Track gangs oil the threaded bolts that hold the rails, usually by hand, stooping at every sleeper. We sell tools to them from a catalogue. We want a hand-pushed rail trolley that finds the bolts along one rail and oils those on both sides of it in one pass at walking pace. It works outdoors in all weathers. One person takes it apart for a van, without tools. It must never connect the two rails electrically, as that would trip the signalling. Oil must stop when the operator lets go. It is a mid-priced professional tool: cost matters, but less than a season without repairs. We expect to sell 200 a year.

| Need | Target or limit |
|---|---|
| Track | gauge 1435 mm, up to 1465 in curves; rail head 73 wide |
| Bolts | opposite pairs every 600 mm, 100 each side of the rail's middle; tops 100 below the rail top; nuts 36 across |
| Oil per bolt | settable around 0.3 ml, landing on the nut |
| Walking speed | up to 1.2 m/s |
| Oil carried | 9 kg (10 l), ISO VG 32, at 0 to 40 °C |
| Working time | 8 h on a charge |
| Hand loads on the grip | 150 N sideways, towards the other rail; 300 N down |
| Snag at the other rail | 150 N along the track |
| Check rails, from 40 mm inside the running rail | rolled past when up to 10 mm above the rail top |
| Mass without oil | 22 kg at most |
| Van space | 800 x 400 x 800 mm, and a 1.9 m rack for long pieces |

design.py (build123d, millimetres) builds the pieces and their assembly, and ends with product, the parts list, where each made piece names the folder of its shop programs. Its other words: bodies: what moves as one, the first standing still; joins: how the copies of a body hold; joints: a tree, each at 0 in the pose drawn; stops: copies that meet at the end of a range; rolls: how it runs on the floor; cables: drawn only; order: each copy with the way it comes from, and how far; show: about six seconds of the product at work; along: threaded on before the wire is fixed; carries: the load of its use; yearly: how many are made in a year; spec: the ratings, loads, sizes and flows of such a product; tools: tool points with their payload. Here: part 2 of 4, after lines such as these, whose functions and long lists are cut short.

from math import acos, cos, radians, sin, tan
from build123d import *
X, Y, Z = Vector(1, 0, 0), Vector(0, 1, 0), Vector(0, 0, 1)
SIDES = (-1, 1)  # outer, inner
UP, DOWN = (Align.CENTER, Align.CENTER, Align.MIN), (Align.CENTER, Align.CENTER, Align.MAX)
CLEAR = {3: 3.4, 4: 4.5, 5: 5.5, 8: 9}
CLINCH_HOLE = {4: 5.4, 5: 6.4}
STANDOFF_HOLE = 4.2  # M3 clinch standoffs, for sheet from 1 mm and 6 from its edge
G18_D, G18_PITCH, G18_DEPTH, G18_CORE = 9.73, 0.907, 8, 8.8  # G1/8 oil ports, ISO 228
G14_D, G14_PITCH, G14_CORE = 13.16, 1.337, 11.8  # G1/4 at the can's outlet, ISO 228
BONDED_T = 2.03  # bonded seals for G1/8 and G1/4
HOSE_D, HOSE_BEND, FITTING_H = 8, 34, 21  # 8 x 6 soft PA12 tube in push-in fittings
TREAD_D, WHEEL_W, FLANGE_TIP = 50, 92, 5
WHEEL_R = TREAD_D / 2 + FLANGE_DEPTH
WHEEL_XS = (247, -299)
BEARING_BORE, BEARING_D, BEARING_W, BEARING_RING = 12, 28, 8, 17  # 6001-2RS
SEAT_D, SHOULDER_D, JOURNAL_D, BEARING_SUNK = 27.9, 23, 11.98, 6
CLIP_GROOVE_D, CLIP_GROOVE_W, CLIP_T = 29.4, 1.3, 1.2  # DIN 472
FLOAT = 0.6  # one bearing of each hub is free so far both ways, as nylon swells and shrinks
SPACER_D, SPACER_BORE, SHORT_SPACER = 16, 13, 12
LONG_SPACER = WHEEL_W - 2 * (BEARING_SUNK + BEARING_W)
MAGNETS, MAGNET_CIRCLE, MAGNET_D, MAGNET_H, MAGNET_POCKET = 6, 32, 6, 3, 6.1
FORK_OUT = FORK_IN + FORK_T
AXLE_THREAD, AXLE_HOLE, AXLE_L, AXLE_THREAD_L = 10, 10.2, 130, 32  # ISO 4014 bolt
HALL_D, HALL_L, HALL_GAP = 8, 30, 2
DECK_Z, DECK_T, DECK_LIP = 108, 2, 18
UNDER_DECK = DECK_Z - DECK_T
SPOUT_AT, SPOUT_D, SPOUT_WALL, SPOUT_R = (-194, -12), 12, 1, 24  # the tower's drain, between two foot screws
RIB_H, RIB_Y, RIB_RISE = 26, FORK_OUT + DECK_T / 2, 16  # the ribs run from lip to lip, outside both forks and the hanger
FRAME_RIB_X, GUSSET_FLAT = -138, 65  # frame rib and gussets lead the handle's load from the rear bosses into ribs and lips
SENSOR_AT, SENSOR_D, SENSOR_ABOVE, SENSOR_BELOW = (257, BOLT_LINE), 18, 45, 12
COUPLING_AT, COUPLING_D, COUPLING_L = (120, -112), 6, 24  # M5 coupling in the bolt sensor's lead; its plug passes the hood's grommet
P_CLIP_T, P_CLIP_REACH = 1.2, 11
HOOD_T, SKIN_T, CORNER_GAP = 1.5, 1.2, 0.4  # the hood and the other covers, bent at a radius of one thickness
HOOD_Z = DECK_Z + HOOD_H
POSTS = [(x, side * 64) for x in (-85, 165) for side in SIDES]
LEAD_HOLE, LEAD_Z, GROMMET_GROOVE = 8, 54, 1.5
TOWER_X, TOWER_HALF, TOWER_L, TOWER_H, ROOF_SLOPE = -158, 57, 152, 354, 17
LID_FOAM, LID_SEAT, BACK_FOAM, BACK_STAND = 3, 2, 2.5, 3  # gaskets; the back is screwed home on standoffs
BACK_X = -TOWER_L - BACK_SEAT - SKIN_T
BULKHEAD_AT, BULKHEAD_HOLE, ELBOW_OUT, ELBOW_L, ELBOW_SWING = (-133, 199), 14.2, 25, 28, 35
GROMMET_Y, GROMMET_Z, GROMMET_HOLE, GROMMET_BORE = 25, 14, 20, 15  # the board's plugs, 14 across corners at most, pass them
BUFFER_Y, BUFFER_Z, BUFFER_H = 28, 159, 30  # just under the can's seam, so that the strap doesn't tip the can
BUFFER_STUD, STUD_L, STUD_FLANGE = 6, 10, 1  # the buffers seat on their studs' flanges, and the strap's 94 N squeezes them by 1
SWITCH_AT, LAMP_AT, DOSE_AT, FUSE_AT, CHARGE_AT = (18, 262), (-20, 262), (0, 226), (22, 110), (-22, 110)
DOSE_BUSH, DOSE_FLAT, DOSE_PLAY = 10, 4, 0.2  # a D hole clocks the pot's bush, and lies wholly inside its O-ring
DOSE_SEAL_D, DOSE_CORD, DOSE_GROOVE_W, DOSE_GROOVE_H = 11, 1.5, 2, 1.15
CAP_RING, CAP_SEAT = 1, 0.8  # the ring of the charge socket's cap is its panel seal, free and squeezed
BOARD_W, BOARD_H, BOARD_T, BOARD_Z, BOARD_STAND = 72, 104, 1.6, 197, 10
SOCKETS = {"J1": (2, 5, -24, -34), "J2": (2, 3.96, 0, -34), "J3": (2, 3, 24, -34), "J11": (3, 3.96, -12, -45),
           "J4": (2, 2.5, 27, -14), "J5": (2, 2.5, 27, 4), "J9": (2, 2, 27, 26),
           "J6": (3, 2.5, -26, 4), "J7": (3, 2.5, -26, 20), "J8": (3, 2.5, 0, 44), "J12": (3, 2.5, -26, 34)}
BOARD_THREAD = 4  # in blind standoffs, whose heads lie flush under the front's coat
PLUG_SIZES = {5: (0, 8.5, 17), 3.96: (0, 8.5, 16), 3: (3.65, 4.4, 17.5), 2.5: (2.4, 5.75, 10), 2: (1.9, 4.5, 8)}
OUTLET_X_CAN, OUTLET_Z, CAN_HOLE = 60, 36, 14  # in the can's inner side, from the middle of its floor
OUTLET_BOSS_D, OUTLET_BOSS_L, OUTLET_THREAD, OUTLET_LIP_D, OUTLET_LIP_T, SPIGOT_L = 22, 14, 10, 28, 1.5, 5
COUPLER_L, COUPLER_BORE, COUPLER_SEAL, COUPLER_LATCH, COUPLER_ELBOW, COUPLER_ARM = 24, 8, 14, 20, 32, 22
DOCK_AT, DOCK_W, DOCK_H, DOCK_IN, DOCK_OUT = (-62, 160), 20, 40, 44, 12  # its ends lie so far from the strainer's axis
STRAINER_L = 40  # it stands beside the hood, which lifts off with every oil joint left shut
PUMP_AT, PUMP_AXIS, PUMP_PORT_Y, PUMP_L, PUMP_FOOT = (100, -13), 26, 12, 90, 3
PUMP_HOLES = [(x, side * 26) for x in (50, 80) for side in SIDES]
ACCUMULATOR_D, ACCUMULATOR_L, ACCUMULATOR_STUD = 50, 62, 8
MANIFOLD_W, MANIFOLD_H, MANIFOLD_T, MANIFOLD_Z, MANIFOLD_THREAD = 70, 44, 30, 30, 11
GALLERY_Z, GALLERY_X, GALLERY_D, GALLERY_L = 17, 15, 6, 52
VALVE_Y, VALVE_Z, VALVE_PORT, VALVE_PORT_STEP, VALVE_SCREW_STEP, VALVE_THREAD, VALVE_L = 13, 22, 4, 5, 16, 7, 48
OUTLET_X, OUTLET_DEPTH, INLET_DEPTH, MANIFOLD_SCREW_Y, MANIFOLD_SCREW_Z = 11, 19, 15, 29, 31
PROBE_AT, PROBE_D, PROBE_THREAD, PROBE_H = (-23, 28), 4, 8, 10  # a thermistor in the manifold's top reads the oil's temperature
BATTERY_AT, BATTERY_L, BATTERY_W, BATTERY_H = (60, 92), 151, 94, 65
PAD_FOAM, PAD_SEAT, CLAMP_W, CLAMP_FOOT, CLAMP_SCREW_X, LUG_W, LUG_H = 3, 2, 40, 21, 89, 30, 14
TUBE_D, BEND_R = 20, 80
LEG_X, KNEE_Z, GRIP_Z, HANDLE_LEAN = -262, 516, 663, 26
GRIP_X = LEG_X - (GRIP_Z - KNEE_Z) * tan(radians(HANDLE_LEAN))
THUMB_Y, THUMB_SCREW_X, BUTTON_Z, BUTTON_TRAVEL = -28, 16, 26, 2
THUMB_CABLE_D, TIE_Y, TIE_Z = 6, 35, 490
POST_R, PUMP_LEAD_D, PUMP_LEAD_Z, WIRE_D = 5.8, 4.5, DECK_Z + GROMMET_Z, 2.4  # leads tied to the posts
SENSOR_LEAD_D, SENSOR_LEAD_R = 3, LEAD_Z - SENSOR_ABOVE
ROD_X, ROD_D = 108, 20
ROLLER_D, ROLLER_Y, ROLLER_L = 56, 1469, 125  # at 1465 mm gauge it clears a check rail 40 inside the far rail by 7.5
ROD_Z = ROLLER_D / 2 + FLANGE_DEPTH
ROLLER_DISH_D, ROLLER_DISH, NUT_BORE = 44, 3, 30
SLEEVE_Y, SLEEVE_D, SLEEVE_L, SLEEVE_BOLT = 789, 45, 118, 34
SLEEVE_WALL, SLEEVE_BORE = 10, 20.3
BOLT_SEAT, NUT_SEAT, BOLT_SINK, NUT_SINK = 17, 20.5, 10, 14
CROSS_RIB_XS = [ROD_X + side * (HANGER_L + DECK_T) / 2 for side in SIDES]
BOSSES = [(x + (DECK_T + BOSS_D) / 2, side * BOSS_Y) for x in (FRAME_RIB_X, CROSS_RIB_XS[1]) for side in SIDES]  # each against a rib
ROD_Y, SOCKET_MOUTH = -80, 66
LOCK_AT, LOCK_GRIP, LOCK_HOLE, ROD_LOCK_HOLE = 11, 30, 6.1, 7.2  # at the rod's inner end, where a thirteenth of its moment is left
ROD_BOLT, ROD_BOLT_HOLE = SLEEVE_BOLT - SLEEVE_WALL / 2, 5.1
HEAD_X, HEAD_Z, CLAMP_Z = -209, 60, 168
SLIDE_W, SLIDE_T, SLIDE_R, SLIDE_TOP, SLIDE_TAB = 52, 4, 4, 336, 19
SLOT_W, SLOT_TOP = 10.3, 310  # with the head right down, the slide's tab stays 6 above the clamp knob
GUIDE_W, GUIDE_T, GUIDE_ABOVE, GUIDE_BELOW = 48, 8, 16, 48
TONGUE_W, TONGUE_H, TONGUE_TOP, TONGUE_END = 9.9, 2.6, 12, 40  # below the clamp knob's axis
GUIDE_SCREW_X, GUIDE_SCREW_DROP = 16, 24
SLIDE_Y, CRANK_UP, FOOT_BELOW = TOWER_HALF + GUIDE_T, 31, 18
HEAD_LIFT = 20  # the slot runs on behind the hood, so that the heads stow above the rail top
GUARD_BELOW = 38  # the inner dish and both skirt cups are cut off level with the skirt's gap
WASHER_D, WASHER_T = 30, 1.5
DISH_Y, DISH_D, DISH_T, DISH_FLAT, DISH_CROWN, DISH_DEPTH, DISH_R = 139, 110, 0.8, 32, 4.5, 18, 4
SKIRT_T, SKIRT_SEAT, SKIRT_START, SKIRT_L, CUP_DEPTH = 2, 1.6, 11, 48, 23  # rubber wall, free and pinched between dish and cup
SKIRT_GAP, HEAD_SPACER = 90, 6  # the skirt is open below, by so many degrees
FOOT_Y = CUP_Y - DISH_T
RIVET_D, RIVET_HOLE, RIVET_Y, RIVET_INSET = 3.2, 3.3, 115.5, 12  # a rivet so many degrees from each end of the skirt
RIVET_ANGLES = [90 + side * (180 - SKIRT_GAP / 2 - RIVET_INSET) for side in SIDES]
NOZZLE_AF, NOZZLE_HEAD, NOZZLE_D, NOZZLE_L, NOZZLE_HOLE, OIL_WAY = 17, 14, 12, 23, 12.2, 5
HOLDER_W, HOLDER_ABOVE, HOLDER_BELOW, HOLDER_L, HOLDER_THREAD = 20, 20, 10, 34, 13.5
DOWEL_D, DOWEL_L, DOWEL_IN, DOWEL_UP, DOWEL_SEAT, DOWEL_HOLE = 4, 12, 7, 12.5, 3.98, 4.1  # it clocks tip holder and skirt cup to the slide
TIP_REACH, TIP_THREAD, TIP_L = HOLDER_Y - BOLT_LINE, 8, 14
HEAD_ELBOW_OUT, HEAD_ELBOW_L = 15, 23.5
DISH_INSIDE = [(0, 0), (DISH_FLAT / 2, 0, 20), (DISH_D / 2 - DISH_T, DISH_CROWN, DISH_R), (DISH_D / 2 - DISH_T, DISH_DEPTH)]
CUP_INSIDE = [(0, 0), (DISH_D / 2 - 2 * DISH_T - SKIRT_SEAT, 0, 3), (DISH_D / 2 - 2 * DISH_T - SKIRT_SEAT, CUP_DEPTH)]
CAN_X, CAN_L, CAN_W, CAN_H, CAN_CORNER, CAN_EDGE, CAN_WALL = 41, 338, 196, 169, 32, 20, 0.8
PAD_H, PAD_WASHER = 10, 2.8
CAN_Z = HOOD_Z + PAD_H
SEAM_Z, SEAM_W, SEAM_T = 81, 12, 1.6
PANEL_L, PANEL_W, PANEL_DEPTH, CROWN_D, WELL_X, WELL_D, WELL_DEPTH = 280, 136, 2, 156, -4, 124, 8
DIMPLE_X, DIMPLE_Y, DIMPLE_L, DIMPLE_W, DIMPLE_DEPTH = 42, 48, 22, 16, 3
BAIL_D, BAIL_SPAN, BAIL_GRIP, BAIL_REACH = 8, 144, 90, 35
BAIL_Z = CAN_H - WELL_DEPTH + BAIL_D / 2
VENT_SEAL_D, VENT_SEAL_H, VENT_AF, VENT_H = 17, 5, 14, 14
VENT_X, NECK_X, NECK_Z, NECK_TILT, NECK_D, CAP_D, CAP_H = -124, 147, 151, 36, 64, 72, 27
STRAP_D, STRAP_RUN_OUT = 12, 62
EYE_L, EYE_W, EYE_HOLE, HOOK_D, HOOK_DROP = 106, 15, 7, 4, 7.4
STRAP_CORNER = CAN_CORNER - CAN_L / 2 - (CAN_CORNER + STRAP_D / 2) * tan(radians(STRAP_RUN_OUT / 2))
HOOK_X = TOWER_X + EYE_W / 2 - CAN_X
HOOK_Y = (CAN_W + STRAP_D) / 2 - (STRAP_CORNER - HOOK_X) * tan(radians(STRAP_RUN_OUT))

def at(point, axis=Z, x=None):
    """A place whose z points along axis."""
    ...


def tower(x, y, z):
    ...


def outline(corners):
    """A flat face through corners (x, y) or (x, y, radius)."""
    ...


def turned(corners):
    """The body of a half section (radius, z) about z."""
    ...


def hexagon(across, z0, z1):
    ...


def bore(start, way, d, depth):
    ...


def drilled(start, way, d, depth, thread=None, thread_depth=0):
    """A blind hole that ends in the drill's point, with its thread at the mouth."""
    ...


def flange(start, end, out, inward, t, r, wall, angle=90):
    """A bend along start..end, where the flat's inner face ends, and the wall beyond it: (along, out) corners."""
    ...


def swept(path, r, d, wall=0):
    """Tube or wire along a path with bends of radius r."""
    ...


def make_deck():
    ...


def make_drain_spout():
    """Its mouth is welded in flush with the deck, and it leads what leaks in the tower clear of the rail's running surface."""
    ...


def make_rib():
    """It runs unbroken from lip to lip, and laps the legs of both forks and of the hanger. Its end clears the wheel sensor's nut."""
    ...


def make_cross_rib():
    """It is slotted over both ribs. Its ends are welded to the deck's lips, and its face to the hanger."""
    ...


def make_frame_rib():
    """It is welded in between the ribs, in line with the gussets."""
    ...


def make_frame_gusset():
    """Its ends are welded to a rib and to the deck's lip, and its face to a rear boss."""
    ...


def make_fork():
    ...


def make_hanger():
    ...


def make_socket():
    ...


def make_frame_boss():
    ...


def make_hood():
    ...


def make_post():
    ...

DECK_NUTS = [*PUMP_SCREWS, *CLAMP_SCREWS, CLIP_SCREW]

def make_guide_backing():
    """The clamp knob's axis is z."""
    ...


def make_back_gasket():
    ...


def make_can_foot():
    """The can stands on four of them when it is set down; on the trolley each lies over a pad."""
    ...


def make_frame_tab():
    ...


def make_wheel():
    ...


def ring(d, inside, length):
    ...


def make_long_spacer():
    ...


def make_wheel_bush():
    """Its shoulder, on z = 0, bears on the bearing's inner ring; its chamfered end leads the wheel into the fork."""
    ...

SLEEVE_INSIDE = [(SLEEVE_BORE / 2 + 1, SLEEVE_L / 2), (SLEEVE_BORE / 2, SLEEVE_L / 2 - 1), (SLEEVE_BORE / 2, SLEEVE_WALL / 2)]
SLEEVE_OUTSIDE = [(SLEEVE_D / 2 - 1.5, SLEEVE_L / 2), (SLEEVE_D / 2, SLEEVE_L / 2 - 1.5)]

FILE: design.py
def make_sleeve():
    """Its middle wall insulates one rail from the other."""
    with BuildPart() as sleeve:
        add(turned([(0, 0), (SLEEVE_D / 2, 0), *SLEEVE_OUTSIDE[::-1], *SLEEVE_INSIDE, (0, SLEEVE_WALL / 2)]))
        add(bore((-SLEEVE_D, 0, SLEEVE_BOLT), X, ROD_BOLT_HOLE, 2 * SLEEVE_D), mode=Mode.SUBTRACT)
        add(bore((BOLT_SEAT, 0, SLEEVE_BOLT), X, BOLT_SINK, SLEEVE_D), mode=Mode.SUBTRACT)
        add(bore((-NUT_SEAT, 0, SLEEVE_BOLT), -X, NUT_SINK, SLEEVE_D), mode=Mode.SUBTRACT)
        mirror(about=Plane.XY)
    return sleeve.part


# ---------------------------------------------------------------- spray heads

def make_slide():
    """Its back lies on y = 0, with y outward and z = 0 on the nozzle's axis."""
    t, r, w = SLIDE_T, SLIDE_R, SLIDE_W / 2
    top, knee, foot = SLIDE_TOP - HEAD_Z - t - r, CRANK_UP + r, FOOT_Y - SLIDE_Y - t - r
    slot_top, slot_end = SLOT_TOP - HEAD_Z, CLAMP_Z - TONGUE_END - HEAD_LIFT - HEAD_Z
    plain = lambda length, corner=0: [(0, 0), (2 * w, 0), *([(2 * w, length - corner), (2 * w - corner, length), (corner, length), (0, length - corner)]
                                                          if corner else [(2 * w, length), (0, length)])]
    with BuildPart() as slide:
        with BuildSketch(Plane.XZ):
            with Locations((0, (top + knee) / 2)):
                Rectangle(2 * w, top - knee)
            with Locations((0, (slot_top + slot_end) / 2)):
                SlotOverall(slot_top - slot_end, SLOT_W, rotation=90, mode=Mode.SUBTRACT)
        extrude(amount=t, dir=Y)
        add(flange((-w, t, top), (w, t, top), Z, Y, t, r, plain(SLIDE_TAB - t - r, 2)))
        add(flange((-w, t, knee), (w, t, knee), -Z, Y, t, r, plain(foot - t - r)))
        add(flange((-w, foot, CRANK_UP - t), (w, foot, CRANK_UP - t), Y, -Z, t, r, plain(CRANK_UP - t - r + FOOT_BELOW, 8)))
        add([bore((0, foot, z), Y, d, t + r) for z, d in ((0, NOZZLE_HOLE), (DOWEL_UP, DOWEL_HOLE))], mode=Mode.SUBTRACT)
    return slide.part


def make_guide_block():
    """The clamp knob's axis is z; the tongue below it keeps the slide upright."""
    with BuildPart() as guide:
        with Locations((0, (GUIDE_ABOVE - GUIDE_BELOW) / 2)):
            Box(GUIDE_W, GUIDE_ABOVE + GUIDE_BELOW, GUIDE_T, align=UP)
        with BuildSketch(Plane.XY.offset(GUIDE_T)), Locations((0, -(TONGUE_TOP + TONGUE_END) / 2)):
            SlotOverall(TONGUE_END - TONGUE_TOP, TONGUE_W, rotation=90)
        extrude(amount=TONGUE_H)
        Hole(4)  # M8
        with Locations(*[(side * GUIDE_SCREW_X, -GUIDE_SCREW_DROP, GUIDE_T) for side in SIDES]):
            CounterSinkHole(CLEAR[5] / 2, GUIDE_SINK / 2, counter_sink_angle=90)
    return guide.part


GUIDE_SINK, SCREW_SUNK = 11.6, 0.2


def spun(inside):
    """A shell of dish sheet on a mandrel's profile, with the nozzle's hole."""
    depth = inside[-1][1]
    with BuildPart() as part:
        add(turned([*inside, (0, depth)]))
        offset(amount=DISH_T, openings=part.faces().sort_by(Axis.Z)[-1])
        Hole(NOZZLE_HOLE / 2)
    return part.part


def make_dish():
    return spun(DISH_INSIDE)


def cut_guard(inside):
    """A spun shell that is cut off below, at -y, with the hole for the dowel that keeps it so."""
    with BuildPart() as guard:
        add(spun(inside))
        split(bisect_by=Plane.XZ.offset(GUARD_BELOW), keep=Keep.BOTTOM)
        with Locations((0, DOWEL_UP)):
            Hole(DOWEL_HOLE / 2)
    return guard.part


def make_inner_dish():
    return cut_guard(DISH_INSIDE)


SKIRT_D = DISH_D - 2 * DISH_T
RIVET_WAYS = [X.rotate(Axis.Z, angle) for angle in RIVET_ANGLES]
CUP_RIVET_Z, SKIRT_RIVET_Z = FOOT_Y - RIVET_Y, DISH_Y - SKIRT_START - RIVET_Y


def make_skirt_cup():
    with BuildPart() as cup:
        add(cut_guard(CUP_INSIDE))
        add([bore(Z * CUP_RIVET_Z, way, RIVET_HOLE, DISH_D) for way in RIVET_WAYS], mode=Mode.SUBTRACT)
    return cup.part


def make_skirt():
    """It keeps the wind off the jet, which leaves through its gap at -y."""
    with BuildPart() as skirt:
        with BuildSketch(Plane.XZ.rotated((0, 0, SKIRT_GAP / 2 - 90))), Locations((SKIRT_D / 2, 0)):
            Rectangle(SKIRT_T, SKIRT_L, align=(Align.MAX, Align.MIN))
        revolve(axis=Axis.Z, revolution_arc=360 - SKIRT_GAP)
        add([bore(Z * SKIRT_RIVET_Z, way, RIVET_HOLE, DISH_D) for way in RIVET_WAYS], mode=Mode.SUBTRACT)
    return skirt.part


def make_head_spacer():
    return ring(SPACER_D, SPACER_BORE, HEAD_SPACER)


NOZZLE_OUTSIDE = [(NOZZLE_D / 2 - 0.8, NOZZLE_L), (NOZZLE_D / 2, NOZZLE_L - 0.8), (NOZZLE_D / 2, 0)]
NOZZLE_THREAD_FROM, NOZZLE_PORT_DEPTH = 6, 10.5


def make_nozzle_body():
    with BuildPart() as nozzle:
        add(turned([(0, NOZZLE_L), *NOZZLE_OUTSIDE, (0, 0)]))
        add(hexagon(NOZZLE_AF, -NOZZLE_HEAD, 0))
        add(drilled((0, 0, -NOZZLE_HEAD), Z, G18_CORE, NOZZLE_PORT_DEPTH, G18_D, G18_DEPTH), mode=Mode.SUBTRACT)
        Hole(OIL_WAY / 2)
    return nozzle.part


TIP_PORT = Vector(0, -HOLDER_BELOW, TIP_REACH)


def make_tip_holder():
    """It is the nozzle body's nut. Its dowel keeps its port, at -y, straight down, whichever tip is screwed in."""
    with BuildPart() as holder:
        with Locations((0, (HOLDER_ABOVE - HOLDER_BELOW) / 2)):
            Box(HOLDER_W, HOLDER_ABOVE + HOLDER_BELOW, HOLDER_L, align=UP)
        add(drilled((0, 0, 0), Z, NOZZLE_D - 1, HOLDER_THREAD + 2, NOZZLE_D, HOLDER_THREAD), mode=Mode.SUBTRACT)
        add(drilled((0, 0, 0), Z, OIL_WAY, TIP_REACH - 1), mode=Mode.SUBTRACT)
        add(drilled(TIP_PORT, Y, OIL_WAY, HOLDER_BELOW + 3, 6, TIP_THREAD), mode=Mode.SUBTRACT)
        add(drilled((0, DOWEL_UP, 0), Z, DOWEL_SEAT, DOWEL_IN + 1), mode=Mode.SUBTRACT)
    return holder.part


# ---------------------------------------------------------------- bought: standard parts

def shank(d, length):
    return [(0, -length), (0.39 * d, -length), (d / 2, 0.11 * d - length), (d / 2, 0)]


def socket_screw(head, key, depth):
    with BuildPart() as screw:
        add(head)
        top = head.bounding_box().max.Z
        add(hexagon(key, top - depth, top), mode=Mode.SUBTRACT)
    return screw.part


def cap_screw(d, length):
    r, key = {3: (2.75, 2.5), 4: (3.5, 3), 5: (4.25, 4), 8: (6.5, 6)}[d]
    return socket_screw(turned([*shank(d, length), (r, 0), (r, 0.9 * d), (r - 0.1 * d, d), (0, d)]), key, 0.55 * d)


def button_screw(d, length):
    r, h, key = {3: (2.85, 1.65, 2), 4: (3.8, 2.2, 2.5), 5: (4.75, 2.75, 3), 8: (7, 4.4, 5)}[d]
    return socket_screw(turned([*shank(d, length), (r, 0), (r, 0.15 * h), (0.75 * r, 0.75 * h, 0.5 * r), (0.42 * r, h), (0, h)]), key, 0.6 * h)


def countersunk_screw(d, length):
    return socket_screw(turned([*shank(d, length)[:-1], (d / 2, -0.62 * d), (1.12 * d, 0), (0, 0)]), 0.6 * d, 0.45 * d)


def nut(d, across, height, collar=0):
    with BuildPart() as part:
        add(hexagon(across, 0, height))
        if collar:
            Cylinder(0.46 * across, height + collar, align=UP)
        Hole(d / 2)
    return part.part


def clinch_nut(d):
    r = {4: 3.95, 5: 4.35}[d]
    return turned([(d / 2, -0.9), (CLINCH_HOLE[d] / 2, -0.9), (CLINCH_HOLE[d] / 2, 0), (r, 0), (r, 2), (d / 2, 2)])


def stud(d, length):
    return turned([(0, 0), (d / 2, 0), (d / 2, length - 0.1 * d), (0.4 * d, length), (0, length)])


def make_buffer_stud():
    r = BUFFER_STUD / 2
    return turned([(0, 0), (3.75, 0), (3.75, STUD_FLANGE), (r, STUD_FLANGE), (r, STUD_L - 0.6), (r - 0.6, STUD_L), (0, STUD_L)])


def make_axle():
    with BuildPart() as bolt:
        add(turned([*shank(AXLE_THREAD, AXLE_L), (0, 0)]))
        add(hexagon(16, 0, 6.4))
    return bolt.part


def dowel(length):
    r = DOWEL_D / 2
    return turned([(0, 0), (r - 0.4, 0), (r, 0.4), (r, length - 0.4), (r - 0.4, length), (0, length)])


def make_board_standoff():
    r, floor = STANDOFF_HOLE / 2, BOARD_STAND - BOARD_THREAD
    head = [(r + 0.05, 0), (r + 0.05, 0.9), (r, 0.9)]  # its teeth, which sink into the sheet, are not drawn
    return turned([(0, 0), *head, (r, BOARD_STAND), (1.5, BOARD_STAND), (1.5, floor), (0, floor)])


def make_skirt_rivet():
    """As set, with its head on z = 0."""
    r, grip = RIVET_D / 2, SKIRT_SEAT + DISH_T
    return turned([(1, 1.3), (2.2, 1.05), (3.35, 0.45), (3.35, 0), (r, 0), (r, -grip), (2.3, -grip - 0.3), (2.3, -grip - 1.3), (r, -grip - 3.2), (1, -grip - 3.2)])


def make_circlip():
    r = CLIP_GROOVE_D / 2
    with BuildPart() as clip:
        with BuildSketch():
            Circle(r)
            with Locations((0, -0.6)):
                Circle(r - 2.3, mode=Mode.SUBTRACT)
            with Locations(*[(side * 4.8, 3.4 - r) for side in SIDES]):
                Circle(2.2)
                Circle(1, mode=Mode.SUBTRACT)  # for the pliers
            Rectangle(5.4, r, align=(Align.CENTER, Align.MAX), mode=Mode.SUBTRACT)
        extrude(amount=CLIP_T)
    return clip.part


def make_bearing_inner():
    return ring(BEARING_RING + 0.1, BEARING_BORE, BEARING_W)


def make_bearing_outer():
    r0, r1, rim = BEARING_RING / 2 + 0.15, BEARING_D / 2, BEARING_D / 2 - 2.2
    return turned([(r0, 0.3), (rim, 0.3), (rim, 0), (r1, 0), (r1, BEARING_W), (rim, BEARING_W), (rim, BEARING_W - 0.3), (r0, BEARING_W - 0.3)])


def make_spring_pin():
    with BuildPart() as pin:
        add(turned([(1.5, 0), (2, 0), (2.5, 1), (2.5, ROD_D - 1), (2, ROD_D), (1.5, ROD_D)]))
        Box(0.6, 3, ROD_D, align=(Align.CENTER, Align.MIN, Align.MIN), mode=Mode.SUBTRACT)
    return pin.part


def make_clamp_knob():
    """A star knob on an M8 stud; its hub bears on the clamp washer, on z = 0."""
    with BuildPart() as knob:
        add(turned([*shank(8, 16), (9, 0), (9, 12), (20, 12, 2), (20, 26, 4), (0, 26)]))
        with PolarLocations(25, 6):
            Cylinder(9, 30, align=UP, mode=Mode.SUBTRACT)
    return knob.part


def make_lock_pin():
    grip = LOCK_GRIP
    with BuildPart() as pin:
        add(turned([(0, -grip - 7), (2.1, -grip - 7), (3, -grip - 6.1), (3, 0), (5, 0), (5, 2), (3, 2), (3, 18.5), (0, 18.5)]))
        with BuildSketch(Plane.XY.offset(2)):
            RectangleRounded(32, 12, 5)
        extrude(amount=13)
        with Locations(*[(0, side * 2.4, -grip - 1.1) for side in SIDES]):
            Sphere(1.1)
    return pin.part


def o_ring(inside, cord):
    with BuildPart() as seal:
        Torus((inside + cord) / 2, cord / 2)
    return seal.part


def grommet(hole, inside):
    """Its inner lip is tapered, to be pushed through the sheet."""
    r, t = hole / 2, GROMMET_GROOVE
    return turned([(inside / 2, 2), (r + 2, 2, 0.8), (r + 2, 0), (r, 0), (r, -t), (r + 1, -t), (r + 1, -t - 0.5), (r - 0.5, -t - 2), (inside / 2, -t - 2)])


def make_blanking_plug():
    return turned([(0, 1.6), (5, 1.4), (10, 0.6), (10, 0), (7.95, 0), (7.95, -SKIN_T), (8.4, -SKIN_T - 0.4), (7.45, -9), (6.8, -9), (6.8, 0), (0, 0)])


def make_can_pad():
    return turned([(2.15, 0), (10, 0), (8.5, PAD_H, 1), (4.5, PAD_H), (4.5, PAD_WASHER), (2.15, PAD_WASHER)])


def make_buffer():
    return turned([(0, 11), (BUFFER_STUD / 2, 11), (BUFFER_STUD / 2, 0), (10, 0), (10, BUFFER_H, 2), (0, BUFFER_H)])


def cable_tie(r, cable_d):
    """Drawn round a tube or post of radius r, whose axis is z, and the cable beside it on +x."""
    rc = cable_d / 2 + 0.2
    with BuildPart() as tie:
        for grow, mode in ((1.2, Mode.ADD), (0, Mode.SUBTRACT)):
            lean = acos((r - rc) / (r + rc))
            with BuildSketch():
                Circle(r + grow)
                with Locations((r + rc, 0)):
                    Circle(rc + grow)
                Polygon(*[(x + (radius + grow) * cos(lean), side * (radius + grow) * sin(lean))
                          for x, radius, side in ((0, r, -1), (r + rc, rc, -1), (r + rc, rc, 1), (0, r, 1))], align=None)
            extrude(amount=1.8, both=True, mode=mode)
        with Locations((-r - 0.2, 0)):
            Box(4, 6, 6, align=(Align.MAX, Align.CENTER, Align.CENTER))
    return tie.part


def make_coupling_clip():
    """The coupling lies along y, and the screw at +x."""
    r, t = COUPLING_D / 2, P_CLIP_T
    with BuildPart() as clip:
        with BuildSketch(Plane.XZ):
            with Locations((0, r + t)):
                Circle(r + t)
            Rectangle(P_CLIP_REACH + 5, 2 * t + 0.2, align=Align.MIN)
            with Locations((0, r + t)):
                Circle(r, mode=Mode.SUBTRACT)
            with Locations((0, t)):
                Rectangle(P_CLIP_REACH + 5, 0.2, align=Align.MIN, mode=Mode.SUBTRACT)
        extrude(amount=5, both=True)
        with Locations((P_CLIP_REACH, 0)):
            Hole(2.2)
    return clip.part


# ---------------------------------------------------------------- bought: oil side

def make_push_in_fitting():
    with BuildPart() as fitting:
        add(turned([(0, -6), (4.3, -6), (G18_D / 2, -5.4), (G18_D / 2, 0), (6.9, 0), (6.9, 17.9), (6.3, 18.5), (4.95, 18.5), (4.95, 19.6), (6, 19.6),
                    (6, FITTING_H), (0, FITTING_H)]))
        add(hexagon(14, 0, 5))
        Hole(3)
        add(bore((0, 0, 2.5), Z, HOSE_D + 0.2, FITTING_H), mode=Mode.SUBTRACT)
    return fitting.part


def make_strainer():
    top = STRAINER_L
    with BuildPart() as strainer:
        add(turned([(0, -6), (G18_D / 2, -6), (G18_D / 2, 0), (8, 0), (8, 6), (11, 8), (11, top - 10), (8, top - 8), (8, top), (0, top)]))
        add([hexagon(17, 0, 6), hexagon(17, top - 8, top)])
        Hole(3)
        add([bore((0, 0, top), -Z, G18_D, G18_DEPTH), bore((0, 0, 10), Z, 18, top - 22)], mode=Mode.SUBTRACT)
    return strainer.part


def make_accumulator():
    """The oil flows through a rubber sleeve; the gas round it is not drawn."""
    r, top, tip = ACCUMULATOR_D / 2, ACCUMULATOR_L, -ACCUMULATOR_STUD
    with BuildPart() as accumulator:
        add(turned([(0, tip), (G18_D / 2, tip), (G18_D / 2, 0), (8, 0), (8, 10), (r, 10, 10), (r, top - 6, 10), (8, top - 6), (8, top), (0, top)]))
        add([hexagon(17, 0, 9), hexagon(17, top - 6, top)])
        Hole(3)
        add([bore((0, 0, top), -Z, G18_D, G18_DEPTH), bore((0, 0, 14), Z, ACCUMULATOR_D - 10, top - 26)], mode=Mode.SUBTRACT)
    return accumulator.part


def make_pump():
    """The head's face lies on x = 0, the foot on z = 0."""
    with BuildPart() as pump:
        with BuildSketch(Plane.YZ), Locations((0, PUMP_AXIS)):
            RectangleRounded(46, 44, 8)
        extrude(amount=42)
        add([bore((0, 0, PUMP_AXIS), X, 30, PUMP_L), bore((0, 0, PUMP_AXIS), X, 12, PUMP_L + 4)])
        with BuildSketch(), Locations((65, 0)):
            RectangleRounded(44, 66, 6)
        extrude(amount=PUMP_FOOT)
        with Locations((65, 0)):
            Box(44, 16, PUMP_AXIS - 12, align=UP)
        add([bore((x, y, 0), Z, CLEAR[4], PUMP_FOOT) for x, y in PUMP_HOLES], mode=Mode.SUBTRACT)
        add([drilled((0, side * PUMP_PORT_Y, PUMP_AXIS), X, 6, 24, G18_D, G18_DEPTH) for side in SIDES], mode=Mode.SUBTRACT)
    return pump.part


def make_solenoid_valve():
    """Its base seals on z = 0, with both ports and both screws along y."""
    with BuildPart() as valve:
        with BuildSketch():
            RectangleRounded(22, 2 * VALVE_SCREW_STEP + 8, 3)
        extrude(amount=10)
        with BuildSketch(Plane.XY.offset(10)):
            RectangleRounded(22, 23, 3)
        extrude(amount=VALVE_L - 16)
        add(hexagon(12, VALVE_L - 6, VALVE_L))
        add([bore((0, side * VALVE_SCREW_STEP, 0), Z, CLEAR[3], 10) for side in SIDES], mode=Mode.SUBTRACT)
        add([bore((0, side * VALVE_PORT_STEP, 0), Z, VALVE_PORT, 7) for side in SIDES], mode=Mode.SUBTRACT)
        add(bore((0, 0, 5), Z, 16, 4), mode=Mode.SUBTRACT)  # the plunger's chamber
    return valve.part

def make_oil_probe():
    with BuildPart() as probe:
        add(turned([*shank(PROBE_D, 6), (2.5, 0), (2.5, PROBE_H), (0, PROBE_H)]))
        add(hexagon(7, 0, 4))
    return probe.part


BULKHEAD_IN = 17


def make_bulkhead():
    with BuildPart() as bulkhead:
        add(turned([(0, -BULKHEAD_IN), (6, -BULKHEAD_IN), (6, -14), (7, -14), (7, 0), (6.5, 0), (6.5, 9), (0, 9)]))
        add(hexagon(17, 0, 5))
        Hole(3)
        add(bore((0, 0, -BULKHEAD_IN), Z, HOSE_D + 0.2, 16), mode=Mode.SUBTRACT)
    return bulkhead.part


def make_elbow():
    """It swivels about z, and its mouth points along x."""
    socket = Vector(ELBOW_L - 18, 0, ELBOW_OUT)
    with BuildPart() as elbow:
        add(swept([(0, 0, 9), (0, 0, ELBOW_OUT), socket], 8, 13, 3.5))
        with Locations(at(socket, X)):
            add(turned([(3, 0), (6.5, 0), (7.5, 2), (7.5, 15.5), (5, 15.5), (5, 16.5), (6.3, 16.5), (6.3, 18), (4.1, 18), (4.1, 2), (3, 2)]))
    return elbow.part


def make_head_elbow():
    centre, end = Vector(0, 0, HEAD_ELBOW_OUT), HEAD_ELBOW_L
    with BuildPart() as elbow:
        add([turned([(0, -6), (4.3, -6), (G18_D / 2, -5.4), (G18_D / 2, 0), (6, 0), (6, HEAD_ELBOW_OUT), (0, HEAD_ELBOW_OUT)]), hexagon(13, 0, 5)])
        with Locations(at(centre, X)):
            add(turned([(0, -7.5), (7.5, -7.5, 5), (7.5, end - 2.5), (5, end - 2.5), (5, end - 1.5), (6.3, end - 1.5), (6.3, end), (0, end)]))
        add([bore((0, 0, -6), Z, 5.6, HEAD_ELBOW_OUT + 6), bore(centre - X * 3, X, 6, end), bore(centre + X * 5, X, HOSE_D + 0.2, end)], mode=Mode.SUBTRACT)
    return elbow.part


def make_spray_tip():
    with BuildPart() as tip:
        add(turned([(0, -6), (3, -6), (3, 0), (4.5, 0), (4.5, TIP_L, 2), (0, TIP_L)]))
        add(hexagon(10, 0, 5))
        Hole(0.8)
        add(bore((0, 0, -6), Z, 3.5, TIP_L + 4), mode=Mode.SUBTRACT)
    return tip.part


NECK_WAY = Vector(sin(radians(NECK_TILT)), 0, cos(radians(NECK_TILT)))
NECK = at((NECK_X, 0, NECK_Z), NECK_WAY, Y)
NECK_H, CAP_LIFT = 26, 10


def can_body(inset):
    """The can's skin, or with an inset the room inside it."""
    with BuildPart() as body:
        with BuildSketch(Plane.XY.offset(inset)):
            RectangleRounded(CAN_L - 2 * inset, CAN_W - 2 * inset, CAN_CORNER - inset)
        extrude(amount=CAN_H - 2 * inset)
        fillet(body.edges().filter_by(Axis.Z, reverse=True), CAN_EDGE - inset)
        with BuildSketch(Plane.XY.offset(CAN_H - PANEL_DEPTH - inset)):  # pressed fields at both ends
            with Locations((WELL_X, 0)):
                RectangleRounded(PANEL_L + 2 * inset, PANEL_W + 2 * inset, 12)
                Circle(CROWN_D / 2 - inset, mode=Mode.SUBTRACT)
            with Locations((VENT_X - 4, 0)):
                SlotOverall(54 - 2 * inset, 40 - 2 * inset, mode=Mode.SUBTRACT)
            with Locations((NECK_X + 2, 0)):
                Circle(56 - inset, mode=Mode.SUBTRACT)
        extrude(amount=10, mode=Mode.SUBTRACT)
        floor = CAN_H - WELL_DEPTH - inset
        with Locations((WELL_X, 0)):  # the handle's well
            add(turned([(0, floor), (WELL_D / 2 - 8 + inset, floor, 6), (WELL_D / 2 + 2 + inset, floor + 10), (0, floor + 10)]), mode=Mode.SUBTRACT)
        with BuildSketch(Plane.XY.offset(floor)), Locations((WELL_X, 0)):
            RectangleRounded(BAIL_SPAN + 6 + 2 * inset, 30 + 2 * inset, 8)
        extrude(amount=12, mode=Mode.SUBTRACT)
        with BuildSketch(Plane.XY.offset(CAN_H - DIMPLE_DEPTH - inset)), Locations((WELL_X, 0)):  # steps pressed into the well's rim
            with GridLocations(2 * DIMPLE_X, 2 * DIMPLE_Y, 2, 2):
                RectangleRounded(DIMPLE_L + 2 * inset, DIMPLE_W + 2 * inset, 4 + inset)
        extrude(amount=10, mode=Mode.SUBTRACT)
        with Locations(NECK):  # the slanted seat of the neck
            add(turned([(0, -inset), (42 + inset, -inset), (70 + inset, 28 - inset), (0, 28 - inset)]), mode=Mode.SUBTRACT)
    return body.part


def make_can():
    with BuildPart() as can:
        add(can_body(0))
        with BuildSketch(Plane.XY.offset(SEAM_Z)):
            RectangleRounded(CAN_L + 2 * SEAM_W, CAN_W + 2 * SEAM_W, CAN_CORNER)
        extrude(amount=SEAM_T)
        with Locations(NECK):
            add(turned([(0, 0), (NECK_D / 2 + 6, 0), (NECK_D / 2 + 6, 3, 1.5), (NECK_D / 2, 4), (NECK_D / 2, NECK_H), (0, NECK_H)]))
        with Locations((VENT_X, 0, CAN_H)):
            add(turned([(0, 0), (5, 0), (5, VENT_SEAL_H), (VENT_AF / 2, VENT_SEAL_H), (VENT_AF / 2, VENT_H, 2), (0, VENT_H)]))
            add(hexagon(VENT_AF, VENT_SEAL_H, VENT_H - 3))
        add([bore((WELL_X + side * (BAIL_SPAN / 2 - 2), 0, BAIL_Z), -X * side, BAIL_D + 3, 10) for side in SIDES])  # the handle's eyes
        add(can_body(CAN_WALL), mode=Mode.SUBTRACT)
        add(bore((WELL_X - BAIL_SPAN / 2 - 0.2, 0, BAIL_Z + 0.1), X, BAIL_D + 0.3, BAIL_SPAN + 0.4), mode=Mode.SUBTRACT)
        add([bore(NECK.position - NECK_WAY * 2, NECK_WAY, NECK_D - 7, NECK_H + 2), bore((OUTLET_X_CAN, CAN_W / 2, OUTLET_Z), -Y, CAN_HOLE, 2),
             bore((VENT_X, 0, CAN_H - 2), Z, 2, 11), bore((VENT_X, 0, CAN_H + 8), Y, 1.5, 10)], mode=Mode.SUBTRACT)
    return can.part


def make_vent_seal():
    return turned([(5, 0), (VENT_SEAL_D / 2, 0), (VENT_SEAL_D / 2, VENT_SEAL_H, 1.2), (5, VENT_SEAL_H)])


def make_can_handle():
    a, b, y = BAIL_SPAN / 2, BAIL_GRIP / 2, -BAIL_REACH
    return swept([(-a, 0, 0), (-b, 0, 0), (-b, y, 0), (b, y, 0), (b, 0, 0), (a, 0, 0)], 11, BAIL_D)


def make_can_cap():
    r = CAP_D / 2
    with BuildPart() as cap:
        add(turned([(0, 0), (r - 2, 0), (r - 2, CAP_H - 12), (0, CAP_H - 12)]))
        with BuildSketch(Plane.XY.offset(CAP_H - 12)) as grip:
            Circle(r + 3)
            with PolarLocations(r + 22, 4, 45):
                Circle(26, mode=Mode.SUBTRACT)
            fillet(grip.vertices(), 6)
        extrude(amount=12)
        fillet(cap.faces().sort_by(Axis.Z)[-1].edges(), 3)
        add(turned([(0, CAP_H - 4), (20, CAP_H - 4), (26, CAP_H), (0, CAP_H)]), mode=Mode.SUBTRACT)
        Cylinder(NECK_D / 2, NECK_H - CAP_LIFT, align=UP, mode=Mode.SUBTRACT)
    return cap.part


def make_outlet_valve():
    """The socket of a quick coupling; its collar bears on z = 0. Its poppet, which the plug holds open, is not drawn."""
    r, latch = COUPLER_BORE / 2, COUPLER_LATCH
    with BuildPart() as valve:
        add(turned([(2.5, -OUTLET_THREAD), (G14_D / 2, -OUTLET_THREAD), (G14_D / 2, 0), (10.5, 0), (10.5, 2), (9, 2), (9, COUPLER_L),
                    (r + 1.5, COUPLER_L), (r - 0.5, latch + 0.8), (r - 0.5, latch), (r, latch), (r, 10), (2.5, 10)]))
        add(hexagon(19, 2, 8))
        Hole(2.5)
        with Locations((0, 8, latch)):  # the latch's thumb tab
            Box(10, 5, 1.2, align=(Align.CENTER, Align.MIN, Align.MIN))
        with Locations((0, 12, latch)):
            Box(10, 1, 8, align=(Align.CENTER, Align.MIN, Align.MAX))
    return valve.part


def make_outlet_plug():
    """It lies on the outlet valve's axis, and its hose leaves along x."""
    r, seal, latch, centre = COUPLER_BORE / 2 - 0.05, COUPLER_SEAL, COUPLER_LATCH, Z * COUPLER_ELBOW
    with BuildPart() as plug:
        add(turned([(0, 10.5), (r - 1, 10.5), (r, 11.8), (r, seal - 1), (2.75, seal - 1), (2.75, seal + 1), (r, seal + 1), (r, latch - 0.1),
                    (r - 0.6, latch - 0.1), (r - 0.6, latch + 1.5), (r, latch + 2.5), (r, COUPLER_L + 0.2), (6, COUPLER_L + 0.2), (6, COUPLER_ELBOW), (0, COUPLER_ELBOW)]))
        with Locations(at(centre, X)):
            add(turned([(0, -7), (7, -7, 4), (7, COUPLER_ARM), (0, COUPLER_ARM)]))
        add([bore((0, 0, 10), Z, 4, COUPLER_ELBOW - 10), bore(centre - X * 3, X, 6, COUPLER_ARM), bore(centre + X * 5, X, HOSE_D + 0.2, COUPLER_ARM)], mode=Mode.SUBTRACT)
    return plug.part


def make_strap():
    """Elastic cord round the can, above its seam; z = 0 is its own middle and x = 0 the can's."""
    front, y, run = (CAN_L + STRAP_D) / 2, (CAN_W + STRAP_D) / 2, radians(STRAP_RUN_OUT)
    along = lambda s, side, z=0: Vector(HOOK_X + s * cos(run), side * (HOOK_Y + s * sin(run)), z)
    with BuildPart() as strap:
        add(swept([along(18, -1), (STRAP_CORNER, -y, 0), (front, -y, 0), (front, y, 0), (STRAP_CORNER, y, 0), along(18, 1)], CAN_CORNER + STRAP_D / 2, STRAP_D))
        for side in SIDES:  # hooks in the strap eye
            add(swept([along(22, side), along(1.3, side), along(1.3, side, -HOOK_DROP), along(9, side, -HOOK_DROP)], 3.5, HOOK_D))
    return strap.part


# ---------------------------------------------------------------- bought: electrics

TERMINAL_X, TERMINAL_OUT, TERMINAL_ZS = 4 - BATTERY_L / 2, 6, (16, 49)


def make_battery():
    with BuildPart() as battery:
        Box(BATTERY_L, BATTERY_W, BATTERY_H, align=UP)
        fillet(battery.edges().filter_by(Axis.Y), 2)
        for z in TERMINAL_ZS:  # 6.3 mm spade terminals
            with Locations((TERMINAL_X + 12, -BATTERY_W / 2, z)):
                Box(2, TERMINAL_OUT, 6.3, align=(Align.CENTER, Align.MAX, Align.CENTER))
            with Locations((TERMINAL_X, -BATTERY_W / 2 - TERMINAL_OUT, z)):
                Box(13, 0.8, 6.3, align=(Align.MIN, Align.CENTER, Align.CENTER))
    return battery.part


FUSE_L, SPADE_IN = 32, 8


def make_battery_fuse():
    """Its sleeved receptacle is pushed over the spade, which runs from the origin along x; the fuse stands under a cap."""
    with BuildPart() as fuse:
        with Locations((SPADE_IN, 0)):
            Box(2 * SPADE_IN, 4, 9, align=(Align.MAX, Align.CENTER, Align.CENTER))
        with BuildSketch(Plane.XY.offset(-6)), Locations((-(FUSE_L + SPADE_IN) / 2, 0)):
            RectangleRounded(FUSE_L - SPADE_IN, 11, 3)
        extrude(amount=26)
        Box(SPADE_IN, 0.75, 6.3, align=(Align.MIN, Align.CENTER, Align.CENTER), mode=Mode.SUBTRACT)  # its lips spring onto the 0.8 spade
    return fuse.part


SENSOR_NUT_H, SENSOR_YELLOW, BOOT_TURN = 6, 30, 45
BOOT_CORNER = Z * (SENSOR_ABOVE + SENSOR_LEAD_R * tan(radians(BOOT_TURN / 2)))
BOOT_WAY = Z.rotate(Axis.Y, -BOOT_TURN)
BOOT_END = BOOT_CORNER + BOOT_WAY * (BOOT_CORNER.Z - SENSOR_ABOVE)


def make_bolt_sensor():
    return turned([(0, 1 - SENSOR_BELOW), (7, 1 - SENSOR_BELOW), (7, -SENSOR_BELOW), (SENSOR_D / 2, -SENSOR_BELOW), (SENSOR_D / 2, SENSOR_YELLOW), (0, SENSOR_YELLOW)])


def make_bolt_sensor_cap():
    return turned([(0, SENSOR_YELLOW), (SENSOR_D / 2, SENSOR_YELLOW), (SENSOR_D / 2, SENSOR_ABOVE, 1.5), (0, SENSOR_ABOVE)])


def make_bolt_sensor_boot():
    """The lead's strain relief, bent toward the hood."""
    with BuildPart() as boot:
        with BuildSketch(Plane.XY.offset(SENSOR_ABOVE)):
            Circle(4)
        revolve(axis=Axis((-SENSOR_LEAD_R, 0, SENSOR_ABOVE), -Y), revolution_arc=BOOT_TURN)
    return boot.part


def make_coupling_socket():
    r = COUPLING_D / 2
    return turned([(0, -COUPLING_L), (r - 1, -COUPLING_L), (r, 4 - COUPLING_L), (r, 0), (2.5, 0), (2.5, -5), (0, -5)])


def make_coupling_plug():
    r = COUPLING_D / 2
    return turned([(0, -4), (2.5, -4), (2.5, 0), (r + 0.25, 0), (r + 0.25, 5), (r, 5), (r, COUPLING_L - 4), (r - 1, COUPLING_L), (0, COUPLING_L)])


def make_wheel_sensor():
    return turned([(0, 0), (HALL_D / 2, 0), (HALL_D / 2, HALL_L - 3), (3, HALL_L), (0, HALL_L)])


THUMB_W, THUMB_BACK, THUMB_TOP = 16, -20, 38


def clamp_half(way):
    with BuildPart() as half:
        with BuildSketch(Plane.XZ):
            Circle(TUBE_D / 2 + 3.5)
            RectangleRounded(2 * THUMB_SCREW_X + 8, 16 if way > 0 else 9, 3)
            Circle(TUBE_D / 2, mode=Mode.SUBTRACT)
            with Locations((0, way * (0.5 - TUBE_D))):
                Rectangle(4 * TUBE_D, 2 * TUBE_D, mode=Mode.SUBTRACT)
        extrude(amount=THUMB_W / 2, both=True)
        add([bore((side * THUMB_SCREW_X, 0, 0), Z * way, 3 if way > 0 else CLEAR[3], 8) for side in SIDES], mode=Mode.SUBTRACT)
    return half.part


def make_thumb_switch():
    with BuildPart() as switch:
        with BuildSketch(Plane.XZ):
            add(outline([(THUMB_BACK, 16, 2), (-8, TUBE_D / 2 + 0.5), (11, TUBE_D / 2 + 0.5), (12, 24, 4), (4, THUMB_TOP, 3), (THUMB_BACK, THUMB_TOP - 2, 3)]))
        extrude(amount=13, both=True)
        add(clamp_half(1))
        add(bore((THUMB_BACK, 0, BUTTON_Z), X, 13.2, 6 + BUTTON_TRAVEL), mode=Mode.SUBTRACT)
    return switch.part


def make_thumb_clamp():
    return clamp_half(-1)


def make_thumb_button():
    return turned([(0, -6), (6.5, -6), (6.5, 4, 1.5), (0, 4)])


def make_thumb_socket():
    """The flange lies behind the panel, under z = 0."""
    with BuildPart() as socket:
        add(turned([(0, -7.5), (8, -7.5), (8, -2.5), (9.5, -2.5), (9.5, 0), (8, 0), (8, 11.5), (6.6, 11.5), (6.6, 1), (0, 1)]))
        add([bore((side * 3.8, 0, -7.5), -Z, 2, 4.5) for side in SIDES])
    return socket.part


THUMB_PLUG_L = 40


def make_thumb_plug():
    return turned([(0, 1), (6.45, 1), (6.45, 11.5), (8, 11.5), (8, 4.5), (9.5, 4.5), (9.5, 14.5), (8.5, 15.2), (8.5, 29), (5.5, 32),
                   (5.5, THUMB_PLUG_L), (3.1, THUMB_PLUG_L), (3.1, 30), (0, 30)])


WHEEL_SOCKET_BACK, WHEEL_PLUG_L = 15, 39.5


def make_wheel_socket():
    """Its flange lies on the panel's face, z = 0."""
    return turned([(0, -WHEEL_SOCKET_BACK), (2.4, -WHEEL_SOCKET_BACK), (2.4, -12), (5, -12), (5, 0), (6.5, 0), (6.5, 3), (4, 3), (4, -4), (0, -4)])


def make_wheel_plug():
    end = WHEEL_PLUG_L
    return turned([(0, -3.5), (4, -3.5), (4, 3), (5, 3), (5, 7.5), (6.25, 7.5), (6.25, end - 10), (5.4, end - 10), (5.4, end), (2, end), (2, end - 12), (0, end - 12)])


def make_main_switch():
    with BuildPart() as switch:
        add(turned([(0, -14), (9.85, -14), (9.85, -8), (10.5, -SKIN_T - 0.3), (9.85, -SKIN_T), (9.85, 0), (11.5, 0), (11.5, 2, 1), (0, 2)]))
        Sphere(8.5, mode=Mode.SUBTRACT)
        with Locations((0, -3.5, -14), (0, 3.5, -14)):
            Box(4.8, 0.8, 8, align=DOWN)
    return switch.part


def make_main_rocker():
    with BuildPart() as rocker:
        Sphere(8.4)
        with Locations(Location((0, 0, 3.5), (10, 0, 0))):
            Box(20, 20, 10, align=UP, mode=Mode.SUBTRACT)
    return rocker.part


LAMP_DEPTH, FUSE_DEPTH, CHARGE_DEPTH, FUSE_TAG_STEP, CHARGE_TAG_STEP, TAG_L = 24, 26, 14, 3, 4, 4.5


def panel_part(head, height, depth, tags):
    """A round part with an M12 x 1 neck behind z = 0, and solder tags at these y."""
    with BuildPart() as part:
        add(turned([(0, -depth), (6, -depth), (6, 0), (head / 2, 0), (head / 2, height, 0.4 * min(height, 3)), (0, height)]))
        with Locations(*[(0, y, -depth) for y in tags]):
            Box(2.2, 0.5, TAG_L, align=DOWN)
    return part.part


def make_lamp():
    return turned([(0, -LAMP_DEPTH), (6, -LAMP_DEPTH), (6, 0), (7, 0), (7, 2, 0.8), (4, 2), (2.5, 3.5, 2), (0, 3.5)])


def make_fuse_holder():
    return panel_part(15, 11, FUSE_DEPTH, (-FUSE_TAG_STEP, FUSE_TAG_STEP))


def make_charge_socket():
    with BuildPart() as socket:
        add(panel_part(13.8, 2, CHARGE_DEPTH, (-CHARGE_TAG_STEP, 0, CHARGE_TAG_STEP)))
        with Locations((0, 0, -8)):
            add(ring(6.3, 2.45, 10), mode=Mode.SUBTRACT)  # 5.5 x 2.5 barrel plug
    return socket.part


def make_charge_cap():
    """Its ring lies on the panel, on z = 0, under the socket's flange; its plug is pushed into the socket's mouth, and hangs on a strap at -x."""
    face, t = CAP_SEAT + 2, CAP_RING
    top = face + 3
    with BuildPart() as cap:
        with BuildSketch(Plane.XZ), Locations((-8, top / 2)):
            SlotOverall(20, top)
            SlotOverall(20 - 2 * t, top - 2 * t, mode=Mode.SUBTRACT)
            with Locations((1.5, 0)):
                Rectangle(20, top, align=(Align.MIN, Align.CENTER), mode=Mode.SUBTRACT)
        extrude(amount=2.5, both=True)
        add(ring(15, 12, t))
        add(turned([(0, face), (1.4, face), (1.4, face - 4), (3, face - 4), (3.5, face - 3), (3.5, face), (7, face), (7, top), (0, top)]))
        with Locations((6, 0, top)):
            Box(6, 5, t, align=(Align.MIN, Align.CENTER, Align.MAX))  # the pull tab
    return cap.part


def make_dose_pot():
    """Its body seats on the panel, on z = 0, and squeezes the O-ring in its groove."""
    r, groove = DOSE_BUSH / 2, (DOSE_SEAL_D + DOSE_CORD - DOSE_GROOVE_W) / 2
    with BuildPart() as pot:
        add(turned([(0, -8.5), (8.25, -8.5, 0.8), (8.25, 0), (groove + DOSE_GROOVE_W, 0), (groove + DOSE_GROOVE_W, -DOSE_GROOVE_H),
                    (groove, -DOSE_GROOVE_H), (groove, 0), (r, 0), (r, 7), (3.06, 7), (3.06, -1.5), (0, -1.5)]))
        with Locations((0, -8.75, -3)):
            Box(14, 17.5, 1.4)
        with Locations((0, DOSE_FLAT, 0)):
            Box(DOSE_BUSH, 2, 7, align=(Align.CENTER, Align.MIN, Align.MIN), mode=Mode.SUBTRACT)
    return pot.part


SHAFT_L, SHAFT_FLAT, KNOB_Z, KNOB_H, KNOB_SCREW_Z, KNOB_SCREW_L = 20, 1.5, 7, 16, 13, 6


def make_dose_shaft():
    with BuildPart() as shaft:
        add(bore((0, 0, -1.5), Z, 6, SHAFT_L + 1.5))
        with Locations((0, -SHAFT_FLAT, SHAFT_L)):
            Box(6, 3, 10, align=(Align.CENTER, Align.MAX, Align.MAX), mode=Mode.SUBTRACT)
    return shaft.part


def make_dose_knob():
    top = KNOB_Z + KNOB_H
    with BuildPart() as knob:
        add(turned([(0, SHAFT_L), (3.02, SHAFT_L), (3.02, KNOB_Z + 2.5), (7, KNOB_Z + 2.5), (7, KNOB_Z), (10, KNOB_Z), (10, top - 1), (9, top), (0, top)]))
        with Locations((0, 0, KNOB_Z + 2)), PolarLocations(10.4, 12, 15):
            Cylinder(0.9, KNOB_H, align=UP, mode=Mode.SUBTRACT)
        add(bore((0, 0, KNOB_SCREW_Z), -Y, 3, 10), mode=Mode.SUBTRACT)  # M3
        with Locations((0, 6, top)):
            Box(1.2, 6, 0.8, mode=Mode.SUBTRACT)  # the pointer
    return knob.part


def board_plug(pins, pitch):
    """A keyed socket with its plug in."""
    ends, width, height = PLUG_SIZES[pitch]
    length = pins * pitch + ends
    with BuildPart() as plug:
        Box(length, width, 0.7 * height, align=UP)
        Box(length - 1, width - 1.6, height, align=UP)
        with Locations((0, width / 2, 0.3 * height)):
            Box(3, 1.2, 0.6 * height, align=UP)  # the latch
    return plug.part


# ---------------------------------------------------------------- where the copies go

ON_DECK, ON_TOWER, ON_CAN = Location((0, 0, DECK_Z)), Location(tower(0, 0, 0)), Location((CAN_X, 0, CAN_Z))
HEADS = [Location((HEAD_X, 0, 0), (0, 0, 90 - 90 * side)) for side in SIDES]
BOARD = at(tower(-BOARD_STAND, 0, BOARD_Z), -X, -Y)
MANIFOLD = Location(tower(-SKIN_T, 0, MANIFOLD_Z))
THUMB = Location((GRIP_X, THUMB_Y, GRIP_Z))
DOSE = at(tower(BACK_X + SKIN_T, *DOSE_AT), -X, -Y)
ELBOW_WAY = Vector(-sin(radians(ELBOW_SWING)), 0, -cos(radians(ELBOW_SWING)))
OUTLET = Vector(CAN_X + OUTLET_X_CAN, CAN_W / 2, CAN_Z + OUTLET_Z)
COUPLER = at(OUTLET + Y * (OUTLET_BOSS_L + BONDED_T), Y, -X)
DOCK_TOP, DOCK_PORT = Vector(*DOCK_AT, DECK_Z + DOCK_H), Vector(DOCK_AT[0], DOCK_AT[1] - DOCK_IN, DECK_Z + PUMP_AXIS)
COUPLING = Vector(*COUPLING_AT, DECK_Z + P_CLIP_T + COUPLING_D / 2)
TERMINALS = [Vector(BATTERY_AT[0] + TERMINAL_X, BATTERY_AT[1] - BATTERY_W / 2 - TERMINAL_OUT, DECK_Z + PAD_SEAT + z) for z in TERMINAL_ZS]  # minus, plus
PUMP_PORTS = [Vector(PUMP_AT[0], PUMP_AT[1] + side * PUMP_PORT_Y, DECK_Z + PUMP_AXIS) for side in SIDES]
MANIFOLD_INLET = MANIFOLD.position + Z * GALLERY_Z
ACCUMULATOR_PORT, PROBE = MANIFOLD_INLET + X * (BONDED_T + ACCUMULATOR_L), MANIFOLD.position + Vector(*PROBE_AT, MANIFOLD_H)
MANIFOLD_OUTLETS = [MANIFOLD.position + Vector(-OUTLET_X, side * VALVE_Y, MANIFOLD_H) for side in SIDES]
VALVES = [MANIFOLD.position + Vector(-MANIFOLD_T, side * VALVE_Y, VALVE_Z) for side in SIDES]
HEAD_PORTS = [Vector(HEAD_X, side * (DISH_Y + NOZZLE_HEAD), HEAD_Z) for side in SIDES]
HALL = Vector(WHEEL_XS[1], WHEEL_W / 2 + HALL_GAP, WHEEL_R + MAGNET_CIRCLE)
HUB_FACES = [*[Vector(x, -WHEEL_W / 2, WHEEL_R) for x in WHEEL_XS], Vector(ROD_X, ROLLER_Y + ROLLER_DISH, ROD_Z)]
BEARINGS = [face + Y * y for face in HUB_FACES for y in (BEARING_SUNK, BEARING_SUNK + BEARING_W + LONG_SPACER)]
CIRCLIPS = [face + Y * y for face in HUB_FACES for y in (BEARING_SUNK - CLIP_T, WHEEL_W - BEARING_SUNK + FLOAT)]
LOCKED_ENDS = [*[Vector(x, FORK_OUT, WHEEL_R) for x in WHEEL_XS], BEARINGS[-1] + Y * (BEARING_W + SHORT_SPACER)]
GROMMETS = [tower(0, side * GROMMET_Y, GROMMET_Z) for side in SIDES]
SLEEVE_BOLTS = [Vector(ROD_X, SLEEVE_Y + side * SLEEVE_BOLT, ROD_Z) for side in SIDES]


def on_side(side, place, out=0):
    """A point on a side of the tower, or so far outside it."""
    return tower(place[0], side * (TOWER_HALF + out), place[1])


def on_back(place, inside=0):
    return tower(BACK_X + inside, *place)


def on_head(y):
    """Both heads' places on the nozzle's axis, facing the rail."""
    return [head * at((0, y, HEAD_Z), -Y, X) for head in HEADS]


if __name__ == "__main__":
    m3, m4, m4x8, pad_screw = (button_screw(*size) for size in ((3, 6), (4, 6), (4, 8), (4, 10)))
    foot_screw, manifold_screw, dock_screw = (button_screw(5, length) for length in (8, 10, 12))
    clinch4, clinch5 = clinch_nut(4), clinch_nut(5)
    fork, boss, post, tab, wheel, axle = make_fork(), make_frame_boss(), make_post(), make_frame_tab(), make_wheel(), make_axle()
    rib, cross_rib, backing, back_gasket, head_elbow = make_rib(), make_cross_rib(), make_guide_backing(), make_back_gasket(), make_head_elbow()
    head_spacer, circlip, tube_tie = make_head_spacer(), make_circlip(), cable_tie(TUBE_D / 2, THUMB_CABLE_D)
    lead_tie, wire_tie = cable_tie(POST_R, PUMP_LEAD_D), cable_tie(POST_R, WIRE_D)
    long_spacer, bush, inner_ring, outer_ring = make_long_spacer(), make_wheel_bush(), make_bearing_inner(), make_bearing_outer()
    slide, guide, cup, skirt, nozzle = make_slide(), make_guide_block(), make_skirt_cup(), make_skirt(), make_nozzle_body()
    holder, rivet, can_foot, gusset = make_tip_holder(), make_skirt_rivet(), make_can_foot(), make_frame_gusset()
    fitting, valve, bulkhead, elbow, tip = make_push_in_fitting(), make_solenoid_valve(), make_bulkhead(), make_elbow(), make_spray_tip()
    post_stud, buffer_stud, magnet = stud(4, 10), make_buffer_stud(), turned([(0, 0), (MAGNET_D / 2, 0), (MAGNET_D / 2, MAGNET_H), (0, MAGNET_H)])
    frame_screw, clamp_knob, sleeve_bolt, guide_screw = button_screw(8, 16), make_clamp_knob(), cap_screw(5, 50), countersunk_screw(5, 16)
    valve_screw, thumb_screw = cap_screw(3, 16), cap_screw(3, 12)
    axle_nut, sleeve_nut, sensor_nut = nut(10, 16, 8.4, 3), nut(5, 8, 4.7, 1.5), nut(SENSOR_D, 22, SENSOR_NUT_H)
    bulkhead_nut, axle_washer, sleeve_washer, clamp_washer = nut(14, 17, 2.5), ring(20, 10.5, 2), ring(10, 5.3, 1), ring(WASHER_D, 8.4, WASHER_T)
    board_standoff, back_standoff, board_screw = make_board_standoff(), ring(STANDOFF_HOLE, 3, BACK_STAND), button_screw(3, 5)
    pad, buffer, loom_grommet = make_can_pad(), make_buffer(), grommet(GROMMET_HOLE, GROMMET_BORE)
    plugs = {(pins, pitch): board_plug(pins, pitch) for pins, pitch, u, v in SOCKETS.values()}
    plugged = lambda *size: [BOARD * Pos(u, v, BOARD_T) * plugs[size] for pins, pitch, u, v in SOCKETS.values() if (pins, pitch) == size]
    assembly = Compound(children=[
        ON_DECK * make_deck(),  # Deck-1
        *[Pos(x, 0, UNDER_DECK) * fork for x in WHEEL_XS],  # Fork
        *[at((0, side * RIB_Y + DECK_T / 2, UNDER_DECK), -Y, X) * rib for side in SIDES],  # Rib
        at((FRAME_RIB_X - DECK_T / 2, 0, UNDER_DECK), X, Y) * make_frame_rib(),  # Frame rib-1
        *[at((FRAME_RIB_X - side * DECK_T / 2, 0, UNDER_DECK), X * side, Y * side) * gusset for side in SIDES],  # Frame gusset
        Pos(ROD_X, 0, UNDER_DECK) * make_hanger(),  # Hanger-1
        at((ROD_X, ROD_Y, ROD_Z), Y, X) * make_socket(),  # Socket-1
        Pos(*SPOUT_AT, DECK_Z) * make_drain_spout(),  # Drain spout-1
        *[at((x - DECK_T / 2, 0, UNDER_DECK), X, Y) * cross_rib for x in CROSS_RIB_XS],  # Cross rib
        *[at((x, y, UNDER_DECK), -Z) * boss for x, y in BOSSES],  # Frame boss
        *[at((x, y, UNDER_DECK), -Z) * clinch4 for x, y in DECK_NUTS],  # Deck nut
        *[Pos(x, y, UNDER_DECK) * post_stud for x, y in POSTS],  # Post stud
        *[Pos(x, y, DECK_Z) * post for x, y in POSTS],  # Post
        ON_DECK * make_hood(),  # Hood-1
        *[Pos(x, y, HOOD_Z) * pad for x, y in POSTS],  # Can pad
        *[Pos(x, y, HOOD_Z + PAD_WASHER) * pad_screw for x, y in POSTS],  # Pad screw
